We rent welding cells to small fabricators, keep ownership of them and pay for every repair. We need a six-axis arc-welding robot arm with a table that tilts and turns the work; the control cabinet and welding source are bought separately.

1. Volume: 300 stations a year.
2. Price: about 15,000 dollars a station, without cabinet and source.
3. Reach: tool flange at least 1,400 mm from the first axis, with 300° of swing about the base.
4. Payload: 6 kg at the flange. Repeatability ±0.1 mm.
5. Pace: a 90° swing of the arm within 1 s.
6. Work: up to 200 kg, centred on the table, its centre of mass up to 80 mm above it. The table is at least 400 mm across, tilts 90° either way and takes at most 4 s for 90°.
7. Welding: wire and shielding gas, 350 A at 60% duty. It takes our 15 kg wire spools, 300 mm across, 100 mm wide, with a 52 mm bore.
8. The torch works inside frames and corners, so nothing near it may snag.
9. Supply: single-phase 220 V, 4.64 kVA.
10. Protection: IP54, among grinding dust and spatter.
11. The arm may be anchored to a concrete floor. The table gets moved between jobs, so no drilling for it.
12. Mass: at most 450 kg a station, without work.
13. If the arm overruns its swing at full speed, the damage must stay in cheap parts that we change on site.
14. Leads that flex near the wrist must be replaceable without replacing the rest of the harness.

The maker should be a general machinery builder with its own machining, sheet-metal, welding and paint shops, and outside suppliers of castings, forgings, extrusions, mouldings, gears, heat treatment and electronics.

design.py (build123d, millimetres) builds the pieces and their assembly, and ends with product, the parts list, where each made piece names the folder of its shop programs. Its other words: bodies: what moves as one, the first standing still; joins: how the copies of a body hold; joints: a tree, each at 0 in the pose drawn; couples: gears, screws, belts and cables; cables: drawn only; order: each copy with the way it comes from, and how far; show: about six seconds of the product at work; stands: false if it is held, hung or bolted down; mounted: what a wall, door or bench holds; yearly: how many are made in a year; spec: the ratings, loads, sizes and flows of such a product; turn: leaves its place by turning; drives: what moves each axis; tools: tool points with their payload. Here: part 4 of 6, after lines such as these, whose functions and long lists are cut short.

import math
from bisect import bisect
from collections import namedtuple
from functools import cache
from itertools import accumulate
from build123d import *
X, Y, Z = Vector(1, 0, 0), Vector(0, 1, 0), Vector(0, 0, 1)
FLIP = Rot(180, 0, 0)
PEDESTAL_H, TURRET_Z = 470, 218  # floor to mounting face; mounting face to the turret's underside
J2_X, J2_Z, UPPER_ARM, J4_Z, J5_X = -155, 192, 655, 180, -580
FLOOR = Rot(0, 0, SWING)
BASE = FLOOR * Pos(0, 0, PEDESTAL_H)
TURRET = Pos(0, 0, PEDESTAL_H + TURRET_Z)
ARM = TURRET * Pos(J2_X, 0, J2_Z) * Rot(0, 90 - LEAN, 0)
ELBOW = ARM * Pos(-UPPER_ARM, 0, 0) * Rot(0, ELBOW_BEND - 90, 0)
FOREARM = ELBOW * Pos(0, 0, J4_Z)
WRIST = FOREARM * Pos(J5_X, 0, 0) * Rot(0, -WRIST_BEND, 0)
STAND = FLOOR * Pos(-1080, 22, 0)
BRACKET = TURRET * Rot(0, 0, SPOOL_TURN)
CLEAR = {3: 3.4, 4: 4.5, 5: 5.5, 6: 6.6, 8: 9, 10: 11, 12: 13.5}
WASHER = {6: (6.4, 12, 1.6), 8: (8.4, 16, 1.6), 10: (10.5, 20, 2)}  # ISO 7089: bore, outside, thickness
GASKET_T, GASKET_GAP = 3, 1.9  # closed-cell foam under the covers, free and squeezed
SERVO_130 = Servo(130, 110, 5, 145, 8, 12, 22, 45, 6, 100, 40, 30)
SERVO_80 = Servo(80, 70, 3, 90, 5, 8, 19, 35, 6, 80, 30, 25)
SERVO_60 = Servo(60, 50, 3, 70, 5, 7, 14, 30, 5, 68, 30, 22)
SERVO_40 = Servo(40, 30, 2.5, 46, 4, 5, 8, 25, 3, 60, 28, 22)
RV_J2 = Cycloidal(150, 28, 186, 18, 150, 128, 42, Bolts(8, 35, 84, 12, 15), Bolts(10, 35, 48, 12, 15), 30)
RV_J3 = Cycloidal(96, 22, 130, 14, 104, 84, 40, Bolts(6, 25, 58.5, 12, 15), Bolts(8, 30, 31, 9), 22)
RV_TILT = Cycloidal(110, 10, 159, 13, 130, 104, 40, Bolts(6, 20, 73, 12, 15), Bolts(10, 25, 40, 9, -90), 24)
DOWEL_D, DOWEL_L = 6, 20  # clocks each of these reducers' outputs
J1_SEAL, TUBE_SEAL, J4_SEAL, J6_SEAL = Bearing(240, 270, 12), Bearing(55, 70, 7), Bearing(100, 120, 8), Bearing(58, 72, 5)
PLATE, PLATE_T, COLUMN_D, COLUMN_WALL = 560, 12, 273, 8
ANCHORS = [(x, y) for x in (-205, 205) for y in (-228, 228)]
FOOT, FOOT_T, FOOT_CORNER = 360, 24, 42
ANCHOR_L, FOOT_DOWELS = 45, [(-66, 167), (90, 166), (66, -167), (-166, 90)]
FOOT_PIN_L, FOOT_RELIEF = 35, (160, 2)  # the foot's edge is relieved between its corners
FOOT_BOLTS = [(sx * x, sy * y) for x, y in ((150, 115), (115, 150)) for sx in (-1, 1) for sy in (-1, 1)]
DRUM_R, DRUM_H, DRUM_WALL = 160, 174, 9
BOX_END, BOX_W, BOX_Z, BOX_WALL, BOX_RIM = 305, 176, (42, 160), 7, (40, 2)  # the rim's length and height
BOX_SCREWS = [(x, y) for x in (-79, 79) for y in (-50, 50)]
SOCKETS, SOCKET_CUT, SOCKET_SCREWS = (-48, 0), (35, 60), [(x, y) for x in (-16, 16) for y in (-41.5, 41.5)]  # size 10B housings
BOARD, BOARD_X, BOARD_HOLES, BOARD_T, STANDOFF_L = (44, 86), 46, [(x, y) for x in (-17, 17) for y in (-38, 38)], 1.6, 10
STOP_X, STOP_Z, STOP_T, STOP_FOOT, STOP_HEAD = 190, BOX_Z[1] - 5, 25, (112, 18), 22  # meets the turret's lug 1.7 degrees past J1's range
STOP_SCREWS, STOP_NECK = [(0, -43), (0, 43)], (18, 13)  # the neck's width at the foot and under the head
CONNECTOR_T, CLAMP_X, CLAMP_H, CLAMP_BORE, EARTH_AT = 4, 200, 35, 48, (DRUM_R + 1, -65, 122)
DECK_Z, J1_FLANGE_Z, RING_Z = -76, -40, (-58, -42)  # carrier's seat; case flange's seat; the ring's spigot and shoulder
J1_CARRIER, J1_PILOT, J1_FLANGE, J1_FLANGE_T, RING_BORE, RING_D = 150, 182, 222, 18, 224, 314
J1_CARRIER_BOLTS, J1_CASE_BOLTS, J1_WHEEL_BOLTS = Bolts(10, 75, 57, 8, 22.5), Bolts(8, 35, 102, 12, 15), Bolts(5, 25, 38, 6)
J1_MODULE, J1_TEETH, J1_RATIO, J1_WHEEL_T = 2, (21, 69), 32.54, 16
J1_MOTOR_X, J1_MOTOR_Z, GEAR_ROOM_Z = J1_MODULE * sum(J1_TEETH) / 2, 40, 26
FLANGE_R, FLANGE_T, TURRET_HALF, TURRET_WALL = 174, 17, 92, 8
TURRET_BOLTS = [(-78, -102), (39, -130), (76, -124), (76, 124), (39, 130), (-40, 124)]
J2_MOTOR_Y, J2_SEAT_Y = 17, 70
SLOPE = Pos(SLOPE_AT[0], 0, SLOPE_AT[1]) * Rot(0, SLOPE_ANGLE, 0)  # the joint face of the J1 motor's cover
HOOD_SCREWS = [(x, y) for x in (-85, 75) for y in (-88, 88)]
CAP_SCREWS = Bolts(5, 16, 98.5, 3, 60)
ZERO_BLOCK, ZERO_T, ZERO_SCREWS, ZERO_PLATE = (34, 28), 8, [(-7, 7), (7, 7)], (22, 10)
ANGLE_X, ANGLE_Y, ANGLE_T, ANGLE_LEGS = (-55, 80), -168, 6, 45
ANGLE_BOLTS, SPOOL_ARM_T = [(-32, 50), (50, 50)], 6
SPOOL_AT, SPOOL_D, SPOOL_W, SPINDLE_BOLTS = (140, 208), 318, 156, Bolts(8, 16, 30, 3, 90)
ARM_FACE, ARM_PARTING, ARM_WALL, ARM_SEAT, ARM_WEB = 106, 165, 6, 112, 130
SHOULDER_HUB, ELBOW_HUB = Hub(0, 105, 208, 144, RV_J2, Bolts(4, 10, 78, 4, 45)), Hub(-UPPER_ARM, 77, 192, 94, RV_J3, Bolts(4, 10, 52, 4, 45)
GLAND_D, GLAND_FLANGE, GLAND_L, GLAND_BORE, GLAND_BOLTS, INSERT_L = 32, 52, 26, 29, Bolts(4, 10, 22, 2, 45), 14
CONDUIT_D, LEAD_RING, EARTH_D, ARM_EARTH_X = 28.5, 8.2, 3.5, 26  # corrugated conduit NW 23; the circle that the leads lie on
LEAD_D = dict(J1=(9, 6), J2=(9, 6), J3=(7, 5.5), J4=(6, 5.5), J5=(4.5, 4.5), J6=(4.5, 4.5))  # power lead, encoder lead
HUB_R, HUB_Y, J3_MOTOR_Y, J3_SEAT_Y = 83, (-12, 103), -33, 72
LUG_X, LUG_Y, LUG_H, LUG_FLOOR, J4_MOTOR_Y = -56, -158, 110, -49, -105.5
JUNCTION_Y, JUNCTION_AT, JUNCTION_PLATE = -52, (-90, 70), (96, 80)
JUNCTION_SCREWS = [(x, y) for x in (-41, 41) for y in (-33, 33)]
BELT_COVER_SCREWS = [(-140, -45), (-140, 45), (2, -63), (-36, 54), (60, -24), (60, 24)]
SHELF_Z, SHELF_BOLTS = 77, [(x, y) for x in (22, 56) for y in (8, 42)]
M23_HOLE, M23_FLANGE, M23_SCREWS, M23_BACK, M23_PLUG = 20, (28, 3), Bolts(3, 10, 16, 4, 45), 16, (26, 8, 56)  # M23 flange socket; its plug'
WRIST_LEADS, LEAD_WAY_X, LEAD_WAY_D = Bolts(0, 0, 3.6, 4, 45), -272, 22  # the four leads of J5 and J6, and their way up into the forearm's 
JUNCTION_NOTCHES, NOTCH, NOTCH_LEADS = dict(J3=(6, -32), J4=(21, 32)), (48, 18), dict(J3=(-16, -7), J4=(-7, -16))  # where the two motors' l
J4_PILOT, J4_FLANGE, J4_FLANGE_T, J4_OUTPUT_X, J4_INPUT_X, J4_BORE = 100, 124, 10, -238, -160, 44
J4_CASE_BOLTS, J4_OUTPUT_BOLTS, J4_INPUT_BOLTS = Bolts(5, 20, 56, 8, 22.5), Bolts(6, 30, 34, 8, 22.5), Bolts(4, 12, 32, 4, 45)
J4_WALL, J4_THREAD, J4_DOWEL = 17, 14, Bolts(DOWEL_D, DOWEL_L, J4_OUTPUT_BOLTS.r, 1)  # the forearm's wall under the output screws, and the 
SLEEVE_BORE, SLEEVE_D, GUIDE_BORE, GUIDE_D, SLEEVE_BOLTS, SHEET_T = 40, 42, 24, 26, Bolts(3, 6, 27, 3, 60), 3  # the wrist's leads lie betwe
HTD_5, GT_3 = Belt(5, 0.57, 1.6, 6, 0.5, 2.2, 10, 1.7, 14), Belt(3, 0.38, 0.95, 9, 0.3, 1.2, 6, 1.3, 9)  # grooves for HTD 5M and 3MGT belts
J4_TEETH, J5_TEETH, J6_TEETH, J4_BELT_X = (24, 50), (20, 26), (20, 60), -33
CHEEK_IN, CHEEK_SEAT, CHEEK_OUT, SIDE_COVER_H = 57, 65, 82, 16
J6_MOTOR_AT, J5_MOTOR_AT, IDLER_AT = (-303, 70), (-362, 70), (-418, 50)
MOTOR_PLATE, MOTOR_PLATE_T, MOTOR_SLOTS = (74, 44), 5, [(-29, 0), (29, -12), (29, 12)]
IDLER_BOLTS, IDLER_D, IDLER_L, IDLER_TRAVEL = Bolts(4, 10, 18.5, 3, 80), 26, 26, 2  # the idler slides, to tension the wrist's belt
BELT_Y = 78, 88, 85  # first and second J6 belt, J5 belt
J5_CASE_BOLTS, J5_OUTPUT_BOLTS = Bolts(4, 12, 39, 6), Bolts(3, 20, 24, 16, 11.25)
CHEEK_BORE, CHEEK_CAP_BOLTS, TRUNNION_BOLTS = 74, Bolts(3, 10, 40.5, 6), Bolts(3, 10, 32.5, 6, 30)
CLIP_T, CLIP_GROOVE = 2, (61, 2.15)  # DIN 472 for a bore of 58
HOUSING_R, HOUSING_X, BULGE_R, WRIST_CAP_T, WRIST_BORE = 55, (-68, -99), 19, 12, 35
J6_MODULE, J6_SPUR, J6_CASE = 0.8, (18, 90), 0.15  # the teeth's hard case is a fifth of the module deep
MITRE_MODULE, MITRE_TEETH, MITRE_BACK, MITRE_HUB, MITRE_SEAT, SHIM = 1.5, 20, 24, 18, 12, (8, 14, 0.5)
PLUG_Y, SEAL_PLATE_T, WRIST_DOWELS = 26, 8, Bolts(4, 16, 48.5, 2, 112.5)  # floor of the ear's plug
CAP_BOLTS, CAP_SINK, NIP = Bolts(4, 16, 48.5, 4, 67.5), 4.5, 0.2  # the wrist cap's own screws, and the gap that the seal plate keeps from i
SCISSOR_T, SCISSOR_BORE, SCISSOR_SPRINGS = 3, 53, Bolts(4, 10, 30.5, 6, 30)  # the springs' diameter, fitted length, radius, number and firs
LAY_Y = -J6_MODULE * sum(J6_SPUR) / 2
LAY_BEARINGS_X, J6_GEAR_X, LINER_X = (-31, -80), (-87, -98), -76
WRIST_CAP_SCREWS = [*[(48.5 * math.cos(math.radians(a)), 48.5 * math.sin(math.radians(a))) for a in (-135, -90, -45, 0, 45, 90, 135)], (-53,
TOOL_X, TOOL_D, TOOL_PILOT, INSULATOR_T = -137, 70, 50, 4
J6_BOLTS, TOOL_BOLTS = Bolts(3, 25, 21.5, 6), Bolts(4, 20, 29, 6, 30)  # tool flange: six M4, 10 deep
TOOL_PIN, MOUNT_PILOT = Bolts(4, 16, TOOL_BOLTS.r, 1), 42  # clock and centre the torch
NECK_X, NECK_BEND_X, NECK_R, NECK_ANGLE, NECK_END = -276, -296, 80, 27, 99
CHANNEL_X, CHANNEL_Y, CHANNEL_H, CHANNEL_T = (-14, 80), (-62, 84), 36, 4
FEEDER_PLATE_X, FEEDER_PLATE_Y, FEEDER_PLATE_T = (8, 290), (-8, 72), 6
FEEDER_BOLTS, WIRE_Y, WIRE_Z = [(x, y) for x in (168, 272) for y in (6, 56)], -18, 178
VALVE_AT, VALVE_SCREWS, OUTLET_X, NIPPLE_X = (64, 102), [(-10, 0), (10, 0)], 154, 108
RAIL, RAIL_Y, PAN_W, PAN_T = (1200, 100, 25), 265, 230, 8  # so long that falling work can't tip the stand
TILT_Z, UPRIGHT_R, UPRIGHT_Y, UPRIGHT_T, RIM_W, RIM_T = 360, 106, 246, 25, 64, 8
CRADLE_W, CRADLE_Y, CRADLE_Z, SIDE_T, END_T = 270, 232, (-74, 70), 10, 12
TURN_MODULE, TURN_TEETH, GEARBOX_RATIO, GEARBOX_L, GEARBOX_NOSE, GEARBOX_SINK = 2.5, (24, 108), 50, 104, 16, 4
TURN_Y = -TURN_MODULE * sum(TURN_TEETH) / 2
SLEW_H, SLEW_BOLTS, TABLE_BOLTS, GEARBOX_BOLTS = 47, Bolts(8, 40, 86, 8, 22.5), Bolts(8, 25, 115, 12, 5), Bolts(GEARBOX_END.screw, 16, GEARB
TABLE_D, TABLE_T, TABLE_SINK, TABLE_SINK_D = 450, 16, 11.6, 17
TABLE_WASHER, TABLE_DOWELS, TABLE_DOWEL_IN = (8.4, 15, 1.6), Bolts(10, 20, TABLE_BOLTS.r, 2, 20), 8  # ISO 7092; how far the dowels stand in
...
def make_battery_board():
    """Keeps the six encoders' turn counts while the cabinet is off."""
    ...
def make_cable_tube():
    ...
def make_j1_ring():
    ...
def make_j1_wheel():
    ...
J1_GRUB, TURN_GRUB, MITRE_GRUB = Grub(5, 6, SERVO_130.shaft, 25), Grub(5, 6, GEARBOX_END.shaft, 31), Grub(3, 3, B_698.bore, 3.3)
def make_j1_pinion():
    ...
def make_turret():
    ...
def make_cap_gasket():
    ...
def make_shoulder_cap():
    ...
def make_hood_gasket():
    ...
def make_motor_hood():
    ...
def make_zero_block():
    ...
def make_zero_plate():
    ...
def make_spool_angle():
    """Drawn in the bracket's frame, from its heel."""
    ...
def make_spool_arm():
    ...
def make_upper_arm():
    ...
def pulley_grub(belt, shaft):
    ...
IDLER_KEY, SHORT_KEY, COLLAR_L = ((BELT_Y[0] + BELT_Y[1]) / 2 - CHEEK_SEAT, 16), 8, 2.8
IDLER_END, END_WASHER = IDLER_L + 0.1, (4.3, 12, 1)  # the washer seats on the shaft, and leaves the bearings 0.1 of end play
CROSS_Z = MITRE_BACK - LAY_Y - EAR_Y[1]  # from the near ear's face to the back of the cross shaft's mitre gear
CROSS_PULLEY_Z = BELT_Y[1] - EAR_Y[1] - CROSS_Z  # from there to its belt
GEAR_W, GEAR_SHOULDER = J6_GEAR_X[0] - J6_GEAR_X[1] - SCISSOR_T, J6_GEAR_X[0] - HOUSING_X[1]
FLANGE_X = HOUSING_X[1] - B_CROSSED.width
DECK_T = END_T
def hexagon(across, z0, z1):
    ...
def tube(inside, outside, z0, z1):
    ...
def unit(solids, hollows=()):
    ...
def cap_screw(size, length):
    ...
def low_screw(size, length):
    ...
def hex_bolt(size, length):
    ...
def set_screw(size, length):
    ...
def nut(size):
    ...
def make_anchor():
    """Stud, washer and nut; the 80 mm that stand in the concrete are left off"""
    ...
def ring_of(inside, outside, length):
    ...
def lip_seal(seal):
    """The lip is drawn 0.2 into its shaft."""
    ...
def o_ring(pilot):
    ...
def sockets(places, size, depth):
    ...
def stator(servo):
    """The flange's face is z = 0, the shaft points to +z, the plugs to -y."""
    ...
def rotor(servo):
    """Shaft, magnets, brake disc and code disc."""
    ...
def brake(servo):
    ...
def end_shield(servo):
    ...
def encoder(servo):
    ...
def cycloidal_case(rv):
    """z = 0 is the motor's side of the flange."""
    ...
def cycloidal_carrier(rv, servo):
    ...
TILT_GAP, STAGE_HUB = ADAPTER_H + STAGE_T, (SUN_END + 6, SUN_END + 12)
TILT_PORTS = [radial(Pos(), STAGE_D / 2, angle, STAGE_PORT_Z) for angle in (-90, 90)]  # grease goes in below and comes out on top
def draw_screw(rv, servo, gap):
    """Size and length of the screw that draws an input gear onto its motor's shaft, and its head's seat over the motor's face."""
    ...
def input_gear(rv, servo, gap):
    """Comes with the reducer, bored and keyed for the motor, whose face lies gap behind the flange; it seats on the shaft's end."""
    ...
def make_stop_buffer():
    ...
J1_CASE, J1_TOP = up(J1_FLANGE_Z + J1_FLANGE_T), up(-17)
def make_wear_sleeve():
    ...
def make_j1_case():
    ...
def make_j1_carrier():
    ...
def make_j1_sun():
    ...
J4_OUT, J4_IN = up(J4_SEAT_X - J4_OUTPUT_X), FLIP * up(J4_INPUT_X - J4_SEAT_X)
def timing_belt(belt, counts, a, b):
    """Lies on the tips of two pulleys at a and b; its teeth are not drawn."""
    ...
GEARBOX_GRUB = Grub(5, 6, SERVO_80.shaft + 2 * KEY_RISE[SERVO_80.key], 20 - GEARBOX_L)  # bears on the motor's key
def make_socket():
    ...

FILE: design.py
def make_gland():
    """Split flange that lines the hole, takes the conduit's end and squeezes the insert round the leads."""
    ribs = [tube(GLAND_BORE, 36, z, z + 2) for z in (GLAND_L - 7, GLAND_L - 2)]
    return unit([tube(GLAND_BORE, GLAND_FLANGE, 0, 4), tube(GLAND_BORE, 34, 0, GLAND_L), tube(GLAND_BORE, GLAND_D - 0.4, -8, 0), *ribs], sockets(ring(up(4), GLAND_BOLTS), CLEAR[4], 4))


# The arm's harness across: diameter, radius and angle of the leads of J3 to J6, and of the upper arm's earth lead
ARM_LEADS = [(d, LEAD_RING * bool(k), 45 * k) for k, d in enumerate([*[d for axis in ("J3", "J4", "J5", "J6") for d in LEAD_D[axis]], EARTH_D])]
# Up to the turret, the leads of J1 and J2 lie round it
BASE_LEADS = [(d, 17, 310 + 160 * k + 40 * kind) for k, axis in enumerate(("J1", "J2")) for kind, d in enumerate(LEAD_D[axis])] + ARM_LEADS


def gland_insert(leads, seat=GLAND_BORE):
    """Slit from each hole outward, so that leads go in with their plugs on."""
    return unit([rod(down(INSERT_L / 2), seat + 0.4, INSERT_L)], [rod(at(*polar(r, -angle), -INSERT_L), d, 2 * INSERT_L) for d, r, angle in leads])


def make_wrist_socket():
    side, t = M23_FLANGE
    return unit([prism(pad((-side / 2, side / 2), (-side / 2, side / 2), 3), 0, t), rod(down(M23_BACK), M23_HOLE - 0.4, M23_BACK + t + 5), rod(up(t + 5), 23, 10)],
                sockets(ring(up(t), M23_SCREWS), CLEAR[M23_SCREWS.size], t))


def make_wrist_plug():
    """Keyed, with a coupling nut; its gland grips the four leads."""
    d, start, end = M23_PLUG
    return unit([spun([(11.5, start), (d / 2, start), (d / 2, start + 18), (11.5, start + 19), (11.5, end - 12), (10, end - 11), (10, end), (0, end), (0, start + 10), (11.5, start + 10)])])


def make_lead_bush():
    return unit([rod(Pos(), LEAD_WAY_D + 0.4, 8)], sockets(ring(up(10), WRIST_LEADS), LEAD_D["J5"][0], 20))


def make_circlip():
    """Its eyes lie away from the lay shaft."""
    r = CLIP_GROOVE[0] / 2
    eyes = [at(*polar(r - 4.5, a)) for a in (-14, 14)]
    band = unit([tube(2 * r - 10, 2 * r, 0, CLIP_T)], [block((0, r + 1), (-5, 5), (-1, 3))])
    return unit([band, *[rod(p, 5.6, CLIP_T) for p in eyes]], [rod(p, 2.5, CLIP_T) for p in eyes])


def notch_grommet(axis):
    length, w = NOTCH
    return unit([prism(slot(length + 0.4, w + 0.4), 0, 2), prism(slot(length + 4, w + 4), 2, 4.5)],
                [block((JUNCTION_PLATE[1] / 2 - abs(JUNCTION_NOTCHES[axis][1]), length), (-w, w), (-1, 6)), *[rod(at(x, 0, -1), d, 7) for x, d in zip(NOTCH_LEADS[axis], LEAD_D[axis])]])


def insulating_bush(size, length, flange):
    return unit([tube(size + 0.2, size + 1.9, -length, 0), tube(size + 0.2, flange, 0, LINING_T)])


def make_lead_plug():
    return unit([block((-7, 7), (-5, 5), (0, 22)), block((-2.5, 2.5), (5, 8), (8, 20))])


def make_welding_plug():
    return unit([spun([(0, 0), (9, 0), (14, 25), (14, 60), (6.5, 60), (6.5, 80), (0, 80)])])


def cable_clamp(d):
    return unit([at(-8, 0, CLAMP_H, X) * tube(d, d + 9, 0, 16), rod(Pos(), 14, CLAMP_H - d / 2 - 0.5)], sockets([FLIP], 6, 10))


def make_twin_clamp():
    """One screw draws its two halves onto the leads, which run along y."""
    w, length, h = TWIN_CLAMP
    return unit([block((-w / 2, w / 2), (-length / 2, length / 2), (0, h))], [rod(Pos(), CLEAR[6], h), *[rod(at(x, -length / 2, z, Y), d, length) for (x, z), d in zip(TWIN_HOLES, TURN_LEADS)]])


def make_earth_lug():
    return unit([tube(6.4, 12, 0, 1), block((5, 14), (-2.4, 2.4), (0, 1)), rod(at(10, 0, 2.6, X), 5, 9)])


def make_brush_holder():
    """Leads the welding current round the slewing ring; its stud points down through the deck."""
    (a, b), (u, v) = ([side / 2 for side in sides] for sides in (BRUSH_FOOT, BRUSH_FACE))
    return unit([block((-a, a), (-b, b), (0, 6)), block((-u - 6, u + 6), (-b, b), (0, 38)), rod(down(24), 16, 24)],
                [block((-u, u), (-v, v), (10, 40)), *sockets(grid(up(6), BRUSH_SCREWS), 8, 6)])


def make_brush():
    u, v = (side / 2 - 0.1 for side in BRUSH_FACE)
    return unit([block((-u, u), (-v, v), (10, SLEW_H - LINING_T + TRACK[1]))])


SPOOL_SEAM, SPOOL_OUTLET = 72, (106, 165, 120)


def spool_half(z0, z1, seam_end):
    """One shell of the spool's cover, with its half of the ribbed hinge."""
    r, way = SPOOL_D / 2, 1 if z1 > z0 else -1
    cup = spun([(0, z1), (r - 2, z1), (r, z0), (0, z0)])
    cup = cup.fillet(12, [e for e in cup.edges().filter_by(GeomType.CIRCLE) if abs(e.center().Z - z1) < 0.1])
    rib = Solid.extrude(Plane.XZ.offset(1.5) * outline((r - 2, z0), (r + 11, z0), (r + 11, z0 + 6 * way), (r - 2, z0 + 48 * way)), Y * 3)
    knuckle = block((r, r + 11), (-34, 34), (z0, z0 + 6 * way))
    hinge = [Rot(0, 0, 148) * knuckle, *[Rot(0, 0, 148 + a) * rib for a in (-11, -4, 4, 11)]]
    return [cup, tube(SPOOL_D - 4, SPOOL_D + 6, *sorted((z0, z0 + seam_end * way))), *hinge], spun([(0, z1 - 3 * way), (r - 13, z1 - 3 * way), (r - 4, z1 - 12 * way), (r - 3, z0), (0, z0)])


def make_spool_holder():
    solids, room = spool_half(SPOOL_SEAM, 0, 6)
    return unit([unit(solids, [room]), rod(Pos(), 84, 20), rod(Pos(), 51.6, 132)],
                [*sockets(ring(FLIP, SPINDLE_BOLTS._replace(start=-SPINDLE_BOLTS.start)), 8, 14), rod(up(22), 40, 120)])


def make_spool_lid():
    solids, room = spool_half(SPOOL_SEAM, SPOOL_W, 6)
    x, y, z = SPOOL_OUTLET
    return unit([*solids, rod(at(x, 90, z, Y), 18, y - 90), *[up(SPOOL_W - 0.6) * Solid.make_torus(r, 2) for r in (4, 30, 52, 76, 100, 124)]], [room, rod(at(x, 80, z, Y), 6, y)])


def make_wire_spool():
    return unit([tube(52, 300, 20, 25), tube(52, 300, 115, 120), tube(52, 62, 25, 115), tube(200, 280, 25, 115)])


ROLLS = [(197, WIRE_Z - 18), (257, WIRE_Z - 18), (201, WIRE_Z + 17), (255, WIRE_Z + 17)]
FEEDER_Z = SHELF_Z + CHANNEL_T + FEEDER_PLATE_T


def on_side(face, y0, y1):
    return Solid.extrude(Plane.XZ.offset(-y0) * face, Y * (y1 - y0))


def make_feeder_frame():
    """Four-roll drive plate with its pressure arms and feet, in the elbow's frame."""
    y, z = WIRE_Y, WIRE_Z
    plate = outline((156, 120, 22), (298, 120, 22), (298, 200, 10), (156, 200, 10))
    dish = outline((164, 127, 16), (290, 127, 16), (290, 204), (164, 204))
    arms = [outline((160, 192, 5), (212, 184, 10), (212, 208, 10), (192, 214, 5), (190, 250, 6), (176, 250, 6), (176, 208, 3), (160, 208, 5)),
            outline((244, 184, 10), (296, 192, 5), (296, 208, 5), (278, 210, 3), (278, 246, 7), (262, 246, 7), (260, 214, 5), (244, 208, 10))]
    feet = [block((x - 9, x + 9), (-4, 66), (FEEDER_Z, FEEDER_Z + 12)) for x in (168, 272)] + [block((x - 4, x + 4), (-3, 54), (FEEDER_Z, 135)) for x in (168, 272)]
    base = unit([on_side(plate, y - 8, y + 18)], [on_side(dish, y - 9, y + 8)])
    return unit([base, *[on_side(arm, y + 7, y + 16) for arm in arms], on_side(disc(124, 222, z - 6), y + 18, y + 40), *feet, rod(at(180, y + 11, 238, X), 7, 92),
                 rod(at(OUTLET_X, y, z, X), 24, 20), rod(at(284, y, z, X), 22, 16), rod(at(220, y + 3, z, X), 8, 16), block((222, 234), (y + 3, y + 9), (z - 4, z + 4)),
                 *[rod(at(u, y + 9, v, -Y), d, 14) for u, v, d in ((168, 200, 13), (288, 200, 13), (270, 238, 13), (184, 133, 17), (258, 133, 17), (226, 196, 15))],
                 *[rod(at(u, y + 9, v, -Y), 12, 4) for u, v in ROLLS]],
                [*sockets(grid(at(0, 0, FEEDER_Z, -Z), [(u, -v) for u, v in FEEDER_BOLTS]), 6, 12), rod(at(150, y, z, X), 3, 160),
                 *[rod(at(u, y - 2, v, -Y), 7, 4) for u, v in ((168, 200), (288, 200), (270, 238), (184, 133), (258, 133), (226, 196))]])


def make_feeder_motor():
    """Printed-armature motor behind the drive plate."""
    can = spun([(0, 0), (62, 0), (62, 6), (58, 7), (58, 22), (46, 30), (20, 30), (18, 36), (0, 36)])
    return unit([at(212, WIRE_Y + 40, WIRE_Z + 14, Y) * can])


def make_feed_roll():
    return unit([spun([(0, 0), (16.5, 0), (16.5, 4), (15.5, 5), (16.5, 6), (16.5, 10), (10, 10), (10, 12), (0, 12)]), hexagon(13, 12, 18), rod(up(18), 7, 3)])


def make_feeder_knob():
    flutes = [rod(at(*polar(16.5, 45 * k), 38), 5, 40) for k in range(8)]
    return unit([spun([(0, 0), (15, 0), (16, 30), (15, 66), (13, 68), (6, 68), (6, 64), (0, 64)])], flutes)


def make_feeder_outlet():
    nipple = at(0, 0, OUTLET_X - NIPPLE_X, Y)
    return unit([rod(Pos(), 26, 30), hexagon(26, 22, 31), rod(Pos(), 19, 74), rod(nipple, 7, 20)], [rod(down(1), 4, 80), rod(nipple, 3, 21)])


def make_feeder_inlet():
    return unit([spun([(2, 0), (12, 0), (11, 30), (9, 32), (8, 85), (2, 85)])])


def make_valve_body():
    """Shielding gas valve; z = 0 lies on the channel's flange. The long barb takes the cylinder's hose."""
    barb = spun([(2, 0), (5, 0), (4, 14), (5, 15), (3.5, 26), (2, 26)])
    return unit([block((-14, 14), (-9, 9), (0, 30)), hexagon(14, 30, 35), up(35) * barb, tube(4, 7, -16, 0)], sockets(grid(FLIP, VALVE_SCREWS), 4, 8))


def make_valve_coil():
    return unit([rod(at(0, 9, 16, Y), 28, 32), rod(at(0, 41, 16, Y), 10, 4)])


MOUNT_X, MOUNT_L, BOOT_X = TOOL_X - INSULATOR_T, 26, -208


def make_torch_mount():
    """z runs from the insulator toward the nozzle."""
    return unit([spun([(14, 0), (37, 0), (37, 14), (35, 16), (23, 16), (23, MOUNT_L), (14, MOUNT_L)])],
                [*sockets(ring(up(16), TOOL_BOLTS), 9, 8), *sockets(ring(up(8), TOOL_BOLTS), 5.7, 8), rod(Pos(), MOUNT_PILOT, 2.5), *sockets(ring(up(7), TOOL_PIN), TOOL_PIN.size, 7)])


def make_shoulder_washer():
    return unit([spun([(2.1, -7), (2.8, -7), (2.8, 0), (4.25, 0), (4.25, 1), (2.1, 1)])])


def make_torch_holder():
    """Collision sensor, with its switch and lead inside a round body, and the neck's socket, in the wrist's frame. A core inside the boot joins the two."""
    x0 = MOUNT_X - MOUNT_L
    sensor = spun([(0, 0), (26, 0), (30, 4), (30, 26), (20, x0 - BOOT_X), (0, x0 - BOOT_X)])
    return unit([at(x0, 0, 0, -X) * sensor, rod(at(x0, 0, 0, X), 28, 10), rod(at(-200, 0, 0, -X), 16, 50), rod(at(-248, 0, 0, -X), 31, -NECK_X - 248)],
                [rod(at(x0 + 11, 0, 0, -X), 23, 26)])


SWIVEL_X = MOUNT_X - 2


def make_torch_swivel():
    """The cable's end: a rotary union for current, gas, wire and the sensor's signal, about which the torch turns with J6."""
    return unit([spun([(2, 0), (13, 0), (13, 13.5), (11.45, 13.5), (11.45, 39), (2, 39)])])


def make_torch_boot():
    folds = [(17 if k % 2 else 13, 14 + 4.3 * k) for k in range(7)]
    return unit([spun([(8.1, 0), (12.5, 0), *[(min(r, 12.8 + 4 * (k in (1, 3))), z) for k, (r, z) in enumerate(folds)], (12, 40), (8.1, 40)])])


def make_boot_band():
    return ring_of(25.4, 33, 7)


NECK_TIP = Pos(NECK_BEND_X, 0, -NECK_R) * Rot(0, -NECK_ANGLE, 0) * at(0, 0, NECK_R, -X)  # where the swan neck runs straight again


def make_torch_neck():
    bend = Edge.make_tangent_arc((NECK_BEND_X, 0, 0), -X, NECK_TIP.position)
    swan = Solid.sweep(Face(Wire.make_circle(9, Plane(bend @ 0, z_dir=-X))), bend)
    return unit([rod(at(NECK_X, 0, 0, -X), 18, NECK_X - NECK_BEND_X), swan, rod(NECK_TIP, 18, 18)])


def make_contact_tube():
    return unit([spun([(1, 18), (10, 18), (10, 31), (7, 31), (7, 62), (3.5, 68), (3, NECK_END - 2), (0.6, NECK_END - 2)])])


def make_gas_nozzle():
    return unit([spun([(7, 31), (9.6, 31), (9.6, 50), (11, 51), (11, 66), (9.8, 67), (9.4, NECK_END), (8, NECK_END), (8, 60), (7, 60)])])


def make_coupon():
    """Two bevelled plates, tacked together along a wavy seam."""
    vee = lambda x, y: Wire.make_polygon([(x, y, 3), (x, y + 14, 15), (x, y - 14, 15)])
    seam = Solid.make_loft([vee(x, y) for x, y in ((-145, 16), (-105, 19), (-55, 2), (0, -17), (55, -5), (105, 12), (145, 17))])
    return unit([block((-132, 132), (-54, 54), (0, 13))], [seam])


# ---------------------------------------------------------------- where the drives and fasteners sit

UPRIGHTS = [CRADLE * at(0, way * UPRIGHT_Y, 0, Y * way) * Rot(0, 0, 90 + 90 * way) for way in (-1, 1)]
CRADLE_ENDS = [CRADLE * at(0, way * (CRADLE_Y - END_T), 0, Y * way) * Rot(0, 0, 90 + 90 * way) for way in (-1, 1)]
DECK = CRADLE * up(CRADLE_Z[1])
SLEW, TABLE, STUB = DECK * down(LINING_T), DECK * up(SLEW_H), CRADLE_ENDS[1] * up(END_T - END_FACING)
TILT_REDUCER, TAIL_SEAT = UPRIGHTS[0] * up(UPRIGHT_T) * Rot(0, 180, 0), UPRIGHTS[1] * up(UPRIGHT_T - RV_TILT.thick)
TWIN_CLAMPS = [DECK * at(*TWIN_ON_DECK, -DECK_T, -Z), STAND * Pos(*TWIN_ON_PAN, PAN_T)]
SLEEVE_COLLAR, SLEEVE_BUSH = ELBOW * BELT_FACE * up(SHEET_T), FOREARM * at(J4_OUTPUT_X, 0, 0, -X) * Rot(0, 0, -90)  # their windows lie toward +y and +z
J4_WASHERS = ring(FOREARM * at(J4_OUTPUT_X - J4_WALL, 0, 0, -X), J4_OUTPUT_BOLTS)
SPOOL_WASHERS = grid(BRACKET * at(0, ANGLE_Y - SPOOL_ARM_T, 0, -Y), ANGLE_BOLTS)
STOP_POST = BASE * at(STOP_X - STOP_T / 2, 0, STOP_Z, X)
IDLER_SHAFT = FOREARM * IDLER * Rot(0, 0, IDLER_BOLTS.start)
J6_GEAR = WRIST * at(J6_GEAR_X[0], 0, 0, -X)
GEARBOX = DECK * at(0, TURN_Y, -DECK_T)
PINION_TURN = Rot(0, 0, 180 / TURN_TEETH[0])
SPOOL = BRACKET * at(SPOOL_AT[0], ANGLE_Y - SPOOL_ARM_T, SPOOL_AT[1], -Y)
CONNECTORS = BASE * BOX_FACE * up(CONNECTOR_T)
BOARD_AT = BASE * BOX_FACE * Pos(BOARD_X, 0, CONNECTOR_T - STANDOFF_L) * FLIP
J5_REDUCER = FOREARM * at(J5_X, CHEEK_IN, 0, Y)
CROSS = WRIST * NEAR_EAR * up(CROSS_Z) * Rot(0, 0, 180 / J6_SPUR[0] - 180 / MITRE_TEETH)  # both turned so that tooth meets gap
LAY = WRIST * at(0, LAY_Y, 0, -X) * Rot(0, 0, -180 / J6_SPUR[0])
TORCH_WASHERS = ring(WRIST * at(MOUNT_X - 8, 0, 0, -X), TOOL_BOLTS)
HUB_WASHERS = {(bolts := hub.reducer.output_bolts).size: ring(ARM * at(hub.x, ARM_WEB, 0, Y), bolts) for hub in (SHOULDER_HUB, ELBOW_HUB)}
BRUSH_AT = DECK * down(DECK_T) * BRUSH * up(LINING_T)
BRUSH_BUSHES, TABLE_BUSHES = grid(BRUSH_AT * up(6), BRUSH_SCREWS), ring(TABLE * up(TABLE_T - TABLE_SINK), TABLE_BOLTS)
EARTHS = [BASE * EARTH, ARM * ARM_EARTH]
VALVE = ELBOW * at(VALVE_AT[0], CHANNEL_Y[0], VALVE_AT[1], -Y)
MARKS = [TURRET * TURRET_MARK, *[ARM * mark for mark in ARM_MARKS]]
LIDS = [ARM * at(hub.x, hub.back, 0, Y) for hub in (SHOULDER_HUB, ELBOW_HUB)]
PORTS = [TURRET * TURRET_PORT, *[lid * up(SHEET_T) for lid in LIDS], ELBOW * FAR_PORT]
LEAD_PLUGS = [*[CRADLE * Location(Plane(point, z_dir=way)) for point, way in (((-132, -346, -72), (0.25, -0.3, -1)), ((-62, -280, -66), (-1, 0, 0.7)))],
              *[STAND * at(170, TWIN_ON_PAN[1] - 75 + x, 5, X) for x, _ in TWIN_HOLES], at(800, 350, 5, X)]  # three lie on the floor
WELDING_PLUGS = [at(900, 290, 14, X), STAND * at(200, 0, 14, -Y)]  # torch and work, on the floor

# name: (servo, its flange, the link that carries it); the order numbers the copies of each size
MOTORS = {
    "J1": (SERVO_130, TURRET * J1_MOTOR * FLIP, "turret"),
    "J2": (SERVO_130, TURRET * J2_MOTOR * FLIP * Rot(0, 0, 90), "turret"),
    "J3": (SERVO_80, ELBOW * J3_MOTOR * FLIP * Rot(0, 0, -90), "elbow"),
    "J4": (SERVO_60, ELBOW * J4_MOTOR * FLIP, "elbow"),
    "J5": (SERVO_40, FOREARM * J5_PLATE, "forearm"),
    "J6": (SERVO_40, FOREARM * J6_PLATE, "forearm"),
    "tilt": (SERVO_60, TILT_REDUCER * down(TILT_GAP), "ground"),
    "turn": (SERVO_80, GEARBOX * down(GEARBOX_L) * Rot(0, 0, 90), "cradle"),
}
WATTS = {SERVO_130: 1500, SERVO_80: 750, SERVO_60: 400, SERVO_40: 100}
# name: (reducer, motor, from the motor's face to the reducer's flange, the carrier's place)
CYCLOIDALS = {
    "J2": (RV_J2, "J2", J2_SEAT_Y - J2_MOTOR_Y, ARM * at(0, J2_SEAT_Y, 0, Y)),
    "J3": (RV_J3, "J3", J3_SEAT_Y - J3_MOTOR_Y, ARM * at(-UPPER_ARM, J3_SEAT_Y, 0, Y)),
    "Tilt": (RV_TILT, "tilt", TILT_GAP, TILT_REDUCER),
}


def motor_at(axis):
    return MOTORS[axis][1]


def motor_screws(axis, length):
    servo, place, link = MOTORS[axis]
    return Screws(servo.screw, length, ring(place * FLIP * up(servo.flange), motor_bolts(servo)), link)


def bolted(place, bolts, link):
    return Screws(bolts.size, bolts.length, ring(place, bolts), link)


def gear_screw(name):
    rv, axis, gap, _ = CYCLOIDALS[name]
    size, length, seat = draw_screw(rv, MOTORS[axis][0], gap)
    return Screws(size, length, [motor_at(axis) * up(seat)], f"{axis} rotor")


Screws = namedtuple("Screws", "size length places link standard", defaults=["ISO4762"])
SCREWS = {
    "Foot bolt": Screws(12, 50, grid(BASE * up(FOOT_T), FOOT_BOLTS), "ground", "ISO4017"),
    "Stop screw": Screws(12, 35, grid(BASE * STOP * up(STOP_FOOT[1]), STOP_SCREWS), "ground"),
    "Drain plug": Screws(6, 6, [BASE * J1_DRAIN], "ground", "ISO4026"),
    "Clamp screw": Screws(6, 16, [BASE * CLAMP], "ground"),
    "Earth screw": Screws(6, 12, [EARTHS[0] * up(1.7)], "ground"),
    "Arm earth screw": Screws(6, 12, [EARTHS[1] * up(1.7)], "upper arm"),
    "Connector plate screw": Screws(6, 16, grid(CONNECTORS, BOX_SCREWS), "ground"),
    "Socket screw": Screws(4, 8, [p for x in SOCKETS for p in grid(CONNECTORS * Pos(x, 0, 4), SOCKET_SCREWS)], "ground"),
    "Board screw": Screws(3, 6, grid(BOARD_AT * up(BOARD_T), BOARD_HOLES), "ground"),
    "J1 carrier screw": bolted(BASE * up(TURRET_Z) * J1_TOP, J1_CARRIER_BOLTS, "ground"),
    "J1 case screw": bolted(TURRET * J1_CASE, J1_CASE_BOLTS, "turret"),
    "J1 wheel screw": bolted(TURRET * up(J1_WHEEL_T), J1_WHEEL_BOLTS, "J1 wheel"),
    "Turret screw": Screws(10, 35, grid(TURRET * up(FLANGE_T), TURRET_BOLTS[:1] + TURRET_BOLTS[3:]), "turret"),
    "Angle screw": Screws(10, 40, grid(TURRET * up(FLANGE_T + ANGLE_T), TURRET_BOLTS[1:3]), "turret"),
    "J1 motor screw": motor_screws("J1", 25),
    "Filler plug": Screws(6, 6, [TURRET * J1_FILLER], "turret", "ISO4026"),
    "J2 grease plug": Screws(6, 6, [TURRET * p for p in J2_PORTS], "turret", "ISO4026"),
    "Barrel plug": Screws(6, 8, [TURRET * J2_WEEP], "turret"),
    "Hood screw": Screws(4, 16, grid(TURRET * SLOPE * up(GASKET_GAP + 4), HOOD_SCREWS), "turret"),
    "J2 case screw": bolted(TURRET * J2_SEAT * up(RV_J2.thick), RV_J2.case_bolts, "turret"),
    "J2 motor screw": motor_screws("J2", 25),
    "Shoulder cap screw": bolted(TURRET * CAP_FACE * up(GASKET_GAP + 4), CAP_SCREWS, "turret"),
    "Turret mark screw": Screws(3, 16, grid(MARKS[0] * up(ZERO_T + 1), ZERO_SCREWS), "turret"),
    "Arm mark screw": Screws(3, 16, [p for mark in MARKS[1:] for p in grid(mark * up(ZERO_T + 1), ZERO_SCREWS)], "upper arm"),
    "Spool arm bolt": Screws(8, 25, [p * up(WASHER[8][2]) for p in SPOOL_WASHERS], "turret", "ISO4017"),

    "Spindle screw": bolted(SPOOL * FLIP * up(SPOOL_ARM_T), SPINDLE_BOLTS._replace(start=-SPINDLE_BOLTS.start), "turret"),
    "J2 output screw": bolted(ARM * at(0, ARM_WEB + WASHER[10][2], 0, Y), RV_J2.output_bolts, "upper arm"),
    "J3 output screw": bolted(ARM * at(-UPPER_ARM, ARM_WEB + WASHER[8][2], 0, Y), RV_J3.output_bolts, "upper arm"),
    "Lid screw": Screws(4, 10, [p for lid, hub in zip(LIDS, (SHOULDER_HUB, ELBOW_HUB)) for p in ring(lid * up(SHEET_T), hub.lid_bolts)], "upper arm"),
    **{f"{name} gland screw": Screws(4, length, [p for port in ports for p in ring(port * up(4), GLAND_BOLTS)], link)
       for name, length, ports, link in (("Turret", 10, PORTS[:1], "turret"), ("Arm", 8, PORTS[1:3], "upper arm"), ("Elbow", 10, PORTS[3:], "elbow"))},
    **{f"{name} gear screw": gear_screw(name) for name in ("J2", "J3")},
    "Tilt gear screw": Screws(5, 16, [motor_at("tilt") * up(SUN_END)], "tilt rotor"),
    "Elbow mark screw": Screws(3, 8, grid(ELBOW * ELBOW_MARK * up(1), ZERO_SCREWS), "elbow"),
    "Access plug": Screws(6, 6, [ELBOW * J4_ACCESS * down(0.5)], "elbow", "ISO4026"),
    "J3 case screw": bolted(ELBOW * J3_SEAT * up(RV_J3.thick), RV_J3.case_bolts, "elbow"),
    "J3 motor screw": motor_screws("J3", 20),
    "J3 grease plug": Screws(6, 6, [ELBOW * p for p in J3_PORTS], "elbow", "ISO4026"),
    "Junction screw": Screws(4, 10, grid(ELBOW * JUNCTION * up(2), JUNCTION_SCREWS), "elbow"),
    "J4 case screw": bolted(ELBOW * J4_SEAT * up(J4_FLANGE_T), J4_CASE_BOLTS, "elbow"),
    "J4 shaft screw": bolted(ELBOW * J4_SEAT * J4_IN * up(6), J4_INPUT_BOLTS, "J4 shaft"),
    "J4 motor screw": motor_screws("J4", 20),
    "Tension screw": Screws(4, 25, [ELBOW * p for p in TENSIONERS], "elbow"),
    "Belt cover screw": Screws(4, 10, grid(ELBOW * BELT_FACE * up(SHEET_T), BELT_COVER_SCREWS), "elbow"),
    "Collar screw": bolted(SLEEVE_COLLAR * up(3), SLEEVE_BOLTS, "elbow"),
    "Wrist socket screw": bolted(ELBOW * BACK_PORT * up(M23_FLANGE[1]), M23_SCREWS, "elbow"),
    "Shelf screw": Screws(8, 25, grid(ELBOW * up(FEEDER_Z), SHELF_BOLTS), "elbow"),
    "Feeder screw": Screws(6, 16, [ELBOW * at(x, y, FEEDER_Z - FEEDER_PLATE_T, -Z) for x, y in FEEDER_BOLTS], "elbow"),
    "Valve screw": Screws(4, 10, grid(VALVE * FLIP * up(CHANNEL_T), VALVE_SCREWS), "elbow"),
    "J4 output screw": bolted(FOREARM * at(J4_OUTPUT_X - J4_WALL - WASHER[6][2], 0, 0, -X), J4_OUTPUT_BOLTS, "forearm"),
    "J5 case screw": bolted(FOREARM * FAR_CHEEK, J5_CASE_BOLTS, "forearm"),
    "Cheek cap screw": bolted(FOREARM * NEAR_CHEEK * up(4), CHEEK_CAP_BOLTS, "forearm"),
    "Idler screw": bolted(FOREARM * IDLER * up(3), IDLER_BOLTS, "forearm"),
    "Idler end screw": Screws(4, 8, [IDLER_SHAFT * FLIP * up(IDLER_END + END_WASHER[2])], "J6 idler"),
    "J5 motor screw": motor_screws("J5", 10),
    "J6 motor screw": motor_screws("J6", 10),
    "J5 plate screw": Screws(4, 12, grid(FOREARM * J5_PLATE * up(MOTOR_PLATE_T), MOTOR_SLOTS), "forearm"),
    "J6 plate screw": Screws(4, 12, grid(FOREARM * J6_PLATE * up(MOTOR_PLATE_T), MOTOR_SLOTS), "forearm"),
    "Near cover screw": Screws(4, 12, [FOREARM * p for p in side_screws(-1, GASKET_GAP + 3)], "forearm"),
    "Far cover screw": Screws(4, 12, [FOREARM * p for p in side_screws(1, GASKET_GAP + 3)], "forearm"),
    "Yoke screw": bolted(WRIST * FAR_EAR, J5_OUTPUT_BOLTS, "wrist"),
    "Trunnion screw": bolted(WRIST * NEAR_EAR * up(3.5), TRUNNION_BOLTS, "wrist"),
    "Sleeve screw": Screws(4, 8, [WRIST * SLEEVE_SCREW * down(1.52)], "wrist", "ISO4026"),
    "Cap fixing screw": bolted(WRIST * WRIST_FACE * up(WRIST_CAP_T - CAP_SINK), CAP_BOLTS, "wrist"),
    "Wrist cap screw": Screws(4, 30, grid(WRIST * WRIST_FACE * up(WRIST_CAP_T + NIP + SEAL_PLATE_T), WRIST_CAP_SCREWS), "wrist"),
    "J6 grease plug": Screws(6, 6, [WRIST * WRIST_FACE * WRIST_PLUG], "wrist", "ISO4026"),
    "Gear grease plug": Screws(6, 6, [WRIST * p * down(0.3) for p in GEAR_PORTS], "wrist", "ISO4026"),
    "Flange screw": bolted(WRIST * at(FLANGE_X - 14.5, 0, 0, -X), J6_BOLTS, "flange"),
    "Torch screw": Screws(TOOL_BOLTS.size, TOOL_BOLTS.length, [p * up(1) for p in TORCH_WASHERS], "flange"),
    "Tilt case screw": bolted(TILT_REDUCER * up(UPRIGHT_T), RV_TILT.case_bolts, "ground"),
    "Adapter screw": bolted(TILT_REDUCER * FLIP * up(STAGE_T + ADAPTER_T), ADAPTER_BOLTS, "ground"),
    "Tilt motor screw": motor_screws("tilt", 16),
    "Tilt grease plug": Screws(6, 6, [motor_at("tilt") * p for p in TILT_PORTS], "ground", "ISO4026"),
    "Housing screw": bolted(TAIL_SEAT * up(RV_TILT.thick), HOUSING_BOLTS, "ground"),
    "Tilt output screw": bolted(CRADLE_ENDS[0] * Rot(0, 180, 0), RV_TILT.output_bolts, "cradle"),
    "Stub axle screw": bolted(CRADLE_ENDS[1] * Rot(0, 180, 0), STUB_BOLTS, "cradle"),
    "Gearbox screw": bolted(GEARBOX * up(DECK_T - GEARBOX_SINK), GEARBOX_BOLTS, "cradle"),
    "Turn motor screw": motor_screws("turn", 20),
    "Brush screw": Screws(6, 20, [p * up(LINING_T) for p in BRUSH_BUSHES], "cradle"),
    "Return clamp screw": Screws(6, 20, [DECK * Pos(*RETURN_CLAMP)], "cradle"),
    **{f"{name} clamp screw": Screws(6, 35, [place * up(TWIN_CLAMP[2])], link) for name, place, link in zip(("Deck", "Pan"), TWIN_CLAMPS, ("cradle", "ground"))},
    "Slewing ring screw": bolted(SLEW * up(29), SLEW_BOLTS, "cradle"),
    "Table screw": Screws(TABLE_BOLTS.size, TABLE_BOLTS.length, [p * up(LINING_T + TABLE_WASHER[2]) for p in TABLE_BUSHES], "table", "DIN7984"),
}


# All screws go in with locking compound, and those that end in a grease room with thread sealant.
# The reducers' screws are class 10.9; at their least preload the outputs of J2, J3 and tilt slip at 2400, 750 and 1500 N m.
# In the A356-T6 castings, the J4 output screws' 14 kN press their washers on with 180 MPa, and the J1 case screws' 17 mm of thread hold twice their 26 kN.
# The flanges of the J1 to J3 and tilt motors, the turret, the trunnion, the wrist cap and its seal plate, and the steel lids and plates are laid in liquid gasket.
def screws(name):
    size, length, places, _, standard = SCREWS[name]
    return [place * {"ISO4762": cap_screw, "DIN7984": low_screw, "ISO4017": hex_bolt, "ISO4026": set_screw}[standard](size, length) for place in places]


def servo_parts(servo, part):
    return [place * part(servo) for kind, place, _ in MOTORS.values() if kind is servo]


def copies(places, piece):
    return [place * piece for place in places]


def carrier_of(name):
    rv, axis, _, place = CYCLOIDALS[name]
    return place * cycloidal_carrier(rv, MOTORS[axis][0])


def gear_of(name):
    rv, axis, gap, _ = CYCLOIDALS[name]
    return motor_at(axis) * up(gap) * input_gear(rv, MOTORS[axis][0], gap)


def point(frame, *p):
    return (frame * Pos(*p)).position


def way(frame, direction=Z):
    return point(frame, *direction) - frame.position


def run(link, frame, *stations):
    """Points of a cable on one link; a station is a point, with its direction where that matters."""
    return [[link, point(frame, *s[:3]), *(way(frame, d).normalized() for d in s[3:])] for s in stations]


def beside(spine, r, angle):
    """One lead of a bundle, r off its spine."""
    side, heading, points = Vector(0, *polar(r, angle)), -X, []
    for link, p, d in spine:
        side, heading = side - (heading + d) * (side.dot(d) / (1 + heading.dot(d))), d
        points.append([link, p + side, d])
    return points


def through_gland(link, port, outward):
    return run(link, port, *[(0, 0, z, Z * outward) for z in (-4, INSERT_L, GLAND_L)[::outward]])


# The cable ways inside the links and on the far side
# A slack turn in the base's drum leaves 0.95 m between clamp and first gland, so that J1 twists the leads by under 180 degrees a metre.
RISER = run("ground", BASE, (CLAMP_X + 8, 0, BOX_Z[0] + BOX_WALL + CLAMP_H, -X), (145, 0, 84, -X), (74, 52, 70, (-0.5, 0.8, -0.25)), (-5, 112, 46, (-1, 0, -0.15)), (-114, 0, 32, -Y),
            (-58, -100, 32, X), (0, -58, 48, (0.1, 1, 0.45)), (0, 0, 116, Z)) + run("turret", TURRET, (0, 0, 42, Z))
GLANDS = [through_gland(link, port, outward) for link, port, outward in zip(("turret", "upper arm", "upper arm", "elbow"), PORTS, (1, -1, 1, -1))]
# The loops leave 0.52 and 0.54 m between their inserts, so that J2 and J3 twist the leads by under 180 degrees a metre.
# Each conduit's end turns in the gland on the joint's axis, and the loop keeps its shape.
J2_LOOP = run("turret", TURRET, (-4, 197, 59, (0, 1, -0.35)), (-16, 278, 44, (-0.4, 1, 0)), (-50, 346, 71, (-0.5, 0.8, 1)), (-89, 363, 140, (-0.75, -0.25, 1)), (-136, 317, 187, (-0.55, -1, 0.35)))
J3_LOOP = run("elbow", ELBOW, (-8, 307, 7, (-0.25, 1, 0.25)), (-46, 372, 45, (-1, 0.65, 1)), (-105, 366, 104, (-1, -0.85, 1)), (-138, 295, 136, (-0.1, -1, 0.1)), (-137, 209, 135, (0.1, -1, -0.1)))
TO_ARM = RISER + run("turret", TURRET, (-7, 40, 78, Y)) + GLANDS[0] + J2_LOOP + GLANDS[1]
HARNESS = TO_ARM + run("upper arm", ARM, (-46, 162, 2, -X), (-300, 170, 16, -X), (-620, 158, 2, -X)) + GLANDS[2] + J3_LOOP + GLANDS[3]
INSERTS = [Location(Plane(point(port, 0, 0, INSERT_L / 2), x_dir=beside(HARNESS, 1, 0)[HARNESS.index(station)][1] - station[1], z_dir=station[2])) for port, (_, station, _) in zip(PORTS, GLANDS)]


SMALL_BEARINGS = [FOREARM * IDLER * down(IDLER_L), FOREARM * IDLER * down(3), CROSS * up(COLLAR_L), *[LAY * up(-x) for x in LAY_BEARINGS_X]]
SPRINGS = [p * at(0, -SCISSOR_SPRINGS.length / 2, 0, Y) for p in ring(J6_GEAR * up(GEAR_W), SCISSOR_SPRINGS)]
DOWELS = [dowel_at(place * up(rv.face - DOWEL_L / 2), rv) for rv, _, _, place in CYCLOIDALS.values()]
DOWELS += ring(ELBOW * J4_SEAT * J4_OUT * down(DOWEL_L / 2), J4_DOWEL)
SQUEEZE = (GASKET_T - GASKET_GAP) / 2
BELTS = {  # name: (kind, teeth, the two pulleys' centres, the belt's plane)
    "J4 belt": (HTD_5, J4_TEETH, (J4_MOTOR_Y, 0), (0, 0), ELBOW * at(J4_BELT_X + 0.5, 0, J4_Z, X)),
    "J5 belt": (GT_3, J5_TEETH, J5_MOTOR_AT, (J5_X, 0), FOREARM * at(0, BELT_Y[2], 0, -Y)),
    "J6 motor belt": (GT_3, J6_TEETH, J6_MOTOR_AT, IDLER_AT, FOREARM * at(0, -BELT_Y[0], 0, -Y)),
    "J6 wrist belt": (GT_3, J6_TEETH, IDLER_AT, (J5_X, 0), FOREARM * at(0, -BELT_Y[1], 0, -Y)),
}


SMALL_GRUB = pulley_grub(GT_3, SERVO_40.shaft)
HUBS = {  # copy: (its place, its set screw)
    "J1 pinion-1": (TURRET * at(J1_MOTOR_X, 0, 1), J1_GRUB),
    "Turn pinion-1": (GEARBOX * PINION_TURN * up(DECK_T + 8), TURN_GRUB),
    "Gearbox input-1": (GEARBOX * Rot(0, 0, -90), GEARBOX_GRUB),
    "J4 motor pulley-1": (ELBOW * at(J4_BELT_X - 7, J4_MOTOR_Y, J4_Z, X), pulley_grub(HTD_5, SERVO_60.shaft)),
    "J4 pulley-1": (ELBOW * at(J4_BELT_X + 8, 0, J4_Z, -X) * Rot(0, 0, 90), J4_GRUB),
    "J5 pulley-1": (J5_REDUCER * up(BELT_Y[2] + 5 - CHEEK_IN) * FLIP, SMALL_GRUB),
    **{f"Small pulley-{k}": (place * up(y - 5 - CHEEK_SEAT), SMALL_GRUB)
       for k, (place, y) in enumerate(((motor_at("J5"), BELT_Y[2]), (motor_at("J6"), BELT_Y[0]), (IDLER_SHAFT, BELT_Y[1])), 1)},
    "Large pulley-1": (IDLER_SHAFT * up(BELT_Y[0] + 5 - CHEEK_SEAT) * FLIP, SMALL_GRUB),
    "Large pulley-2": (CROSS * up(CROSS_PULLEY_Z + 5) * FLIP, SMALL_GRUB),
    "Mitre gear-1": (CROSS * FLIP, MITRE_GRUB),
    "Mitre gear-2": (LAY * up(MITRE_BACK) * FLIP, MITRE_GRUB),
}
KEYS = [CROSS * on_shaft(-MITRE_SEAT / 2), CROSS * on_shaft(CROSS_PULLEY_Z), LAY * on_shaft(MITRE_BACK - MITRE_SEAT / 2)]


def hubs(name, piece):
    return [place * piece for copy, (place, _) in HUBS.items() if copy[:-2] == name]


def set_screws(size):
    return [place * on_hub(grub, grub.length) * set_screw(size, grub.length) for place, grub in HUBS.values() if grub.size == size]


def belt(name):
    return BELTS[name][4] * timing_belt(*BELTS[name][:4])


if __name__ == "__main__":
    assembly = Compound(children=[
        FLOOR * make_floor_plate(),  # Floor plate-1
        FLOOR * up(PLATE_T) * make_column(),  # Column-1
        BASE * down(PLATE_T) * make_top_plate(),  # Top plate-1
        *copies(grid(FLOOR, ANCHORS), make_anchor()),  # Anchor
        BASE * make_base(),  # Base-1
        *screws("Foot bolt"),  # Foot bolt
        *copies([p * FLIP for p in grid(BASE * down(PLATE_T), FOOT_BOLTS)], nut(12)),  # Foot nut
        *copies(grid(BASE * down(PLATE_T - 2), FOOT_DOWELS[::2]), ring_of(5, 8, FOOT_PIN_L)),  # Foot pin
        STOP_POST * make_stop_post(),  # Stop post-1
        *screws("Stop screw"),  # Stop screw
        *copies([STOP_POST * p for p in BUFFERS], make_stop_buffer()),  # Stop buffer
        *screws("Drain plug"),  # Drain plug
        BASE * at(CLAMP_X, 0, BOX_Z[0] + BOX_WALL) * cable_clamp(CLAMP_BORE),  # Harness clamp-1
        BASE * at(CLAMP_X, 0, BOX_Z[0] + BOX_WALL + CLAMP_H, -X) * gland_insert(BASE_LEADS, CLAMP_BORE),  # Harness insert-1
        *screws("Clamp screw"),  # Clamp screw
        *copies(EARTHS, make_earth_lug()),  # Earth lug
        *copies([p * up(1) for p in EARTHS], ring_of(6.4, 11, 0.7)),  # Toothed washer
        *screws("Earth screw"),  # Earth screw
        *screws("Arm earth screw"),  # Arm earth screw
        BASE * BOX_FACE * make_connector_plate(),  # Connector plate-1
        *screws("Connector plate screw"),  # Connector plate screw
        *copies([CONNECTORS * Pos(x, 0) for x in SOCKETS], make_socket()),  # Socket
        *screws("Socket screw"),  # Socket screw
        *copies([p * FLIP for p in grid(CONNECTORS * Pos(BOARD_X, 0), BOARD_HOLES)], ring_of(3, 4.2, STANDOFF_L)),  # Standoff
        BOARD_AT * make_battery_board(),  # Battery board-1
        *screws("Board screw"),  # Board screw
        BASE * CARRIER_SEAT * down(4) * make_cable_tube(),  # Cable tube-1
        BASE * up(DRUM_H - J1_SEAL.width - 2) * lip_seal(J1_SEAL),  # J1 seal-1
        TURRET * make_j1_ring(),  # J1 ring-1
        TURRET * up(RING_Z[0]) * make_wear_sleeve(),  # Wear sleeve-1
        TURRET * make_j1_case(),  # J1 reducer case-1
        BASE * up(TURRET_Z) * make_j1_carrier(),  # J1 reducer carrier-1
        TURRET * make_j1_sun(),  # J1 reducer sun-1
        TURRET * up(J1_FLANGE_Z - 6) * o_ring(J1_PILOT),  # J1 O-ring-1
        *screws("J1 carrier screw"),  # J1 carrier screw
        *screws("J1 case screw"),  # J1 case screw
        TURRET * make_j1_wheel(),  # J1 wheel-1
        *screws("J1 wheel screw"),  # J1 wheel screw
        *hubs("J1 pinion", make_j1_pinion()),  # J1 pinion
        TURRET * make_turret(),  # Turret-1

        TURRET * up(GEAR_ROOM_Z) * lip_seal(TUBE_SEAL),  # Tube seal-1
        *screws("Turret screw"),  # Turret screw
        *screws("Filler plug"),  # Filler plug
        *screws("J2 grease plug"),  # J2 grease plug
        *screws("Barrel plug"),  # Barrel plug
        *servo_parts(SERVO_130, stator),  # Stator 1500 W
        *servo_parts(SERVO_130, rotor),  # Rotor 1500 W
        *servo_parts(SERVO_130, brake),  # Brake 1500 W
        *servo_parts(SERVO_130, encoder),  # Encoder 1500 W
        *servo_parts(SERVO_80, stator),  # Stator 750 W
        *servo_parts(SERVO_80, rotor),  # Rotor 750 W
        *servo_parts(SERVO_80, brake),  # Brake 750 W
        *servo_parts(SERVO_80, encoder),  # Encoder 750 W
        *servo_parts(SERVO_60, stator),  # Stator 400 W
        *servo_parts(SERVO_60, rotor),  # Rotor 400 W
        *servo_parts(SERVO_60, brake),  # Brake 400 W
        motor_at("J4") * end_shield(SERVO_60),  # J4 end shield-1
        motor_at("tilt") * end_shield(SERVO_60),  # Tilt end shield-1
        *servo_parts(SERVO_60, encoder),  # Encoder 400 W
        *servo_parts(SERVO_40, stator),  # Stator 100 W
        *servo_parts(SERVO_40, rotor),  # Rotor 100 W
        *servo_parts(SERVO_40, brake),  # Brake 100 W
        *servo_parts(SERVO_40, encoder),  # Encoder 100 W
        *screws("J1 motor screw"),  # J1 motor screw
        TURRET * SLOPE * down(SQUEEZE) * make_hood_gasket(),  # Hood gasket-1
        TURRET * SLOPE * up(GASKET_GAP) * make_motor_hood(),  # Motor hood-1
        *screws("Hood screw"),  # Hood screw
        TURRET * J2_SEAT * cycloidal_case(RV_J2),  # J2 reducer case-1
        carrier_of("J2"),  # J2 reducer carrier-1
        gear_of("J2"),  # J2 input gear-1
        *screws("J2 gear screw"),  # J2 gear screw
        TURRET * J2_SEAT * down(6) * o_ring(RV_J2.pilot),  # J2 O-ring-1
        *screws("J2 case screw"),  # J2 case screw
        *screws("J2 motor screw"),  # J2 motor screw
        TURRET * CAP_FACE * down(SQUEEZE) * make_cap_gasket(),  # Cap gasket-1
        TURRET * CAP_FACE * up(GASKET_GAP) * make_shoulder_cap(),  # Shoulder cap-1
        *screws("Shoulder cap screw"),  # Shoulder cap screw
        *copies(MARKS, make_zero_block()),  # Zero block
        *copies([*[mark * up(ZERO_T) for mark in MARKS], ELBOW * ELBOW_MARK], make_zero_plate()),  # Zero plate
        *screws("Elbow mark screw"),  # Elbow mark screw
        *screws("Turret mark screw"),  # Turret mark screw
        *screws("Arm mark screw"),  # Arm mark screw
        BRACKET * Pos(0, ANGLE_Y, FLANGE_T) * make_spool_angle(),  # Spool angle-1
        *screws("Angle screw"),  # Angle screw
        BRACKET * at(0, ANGLE_Y, 0, -Y) * make_spool_arm(),  # Spool arm-1
        *copies(SPOOL_WASHERS, ring_of(*WASHER[8])),  # Spool arm washer
        *screws("Spool arm bolt"),  # Spool arm bolt
        *copies([BRACKET * at(x, ANGLE_Y + ANGLE_T, z, Y) for x, z in ANGLE_BOLTS], nut(8)),  # Spool arm nut
        SPOOL * make_spool_holder(),  # Spool holder-1
        SPOOL * make_wire_spool(),  # Wire spool-1
        SPOOL * make_spool_lid(),  # Spool lid-1
        *screws("Spindle screw"),  # Spindle screw
        ARM * make_upper_arm(),  # Upper arm-1
        *copies(HUB_WASHERS[10], ring_of(*WASHER[10])),  # J2 washer
        *copies(HUB_WASHERS[8], ring_of(*WASHER[8])),  # J3 washer
        *screws("J2 output screw"),  # J2 output screw
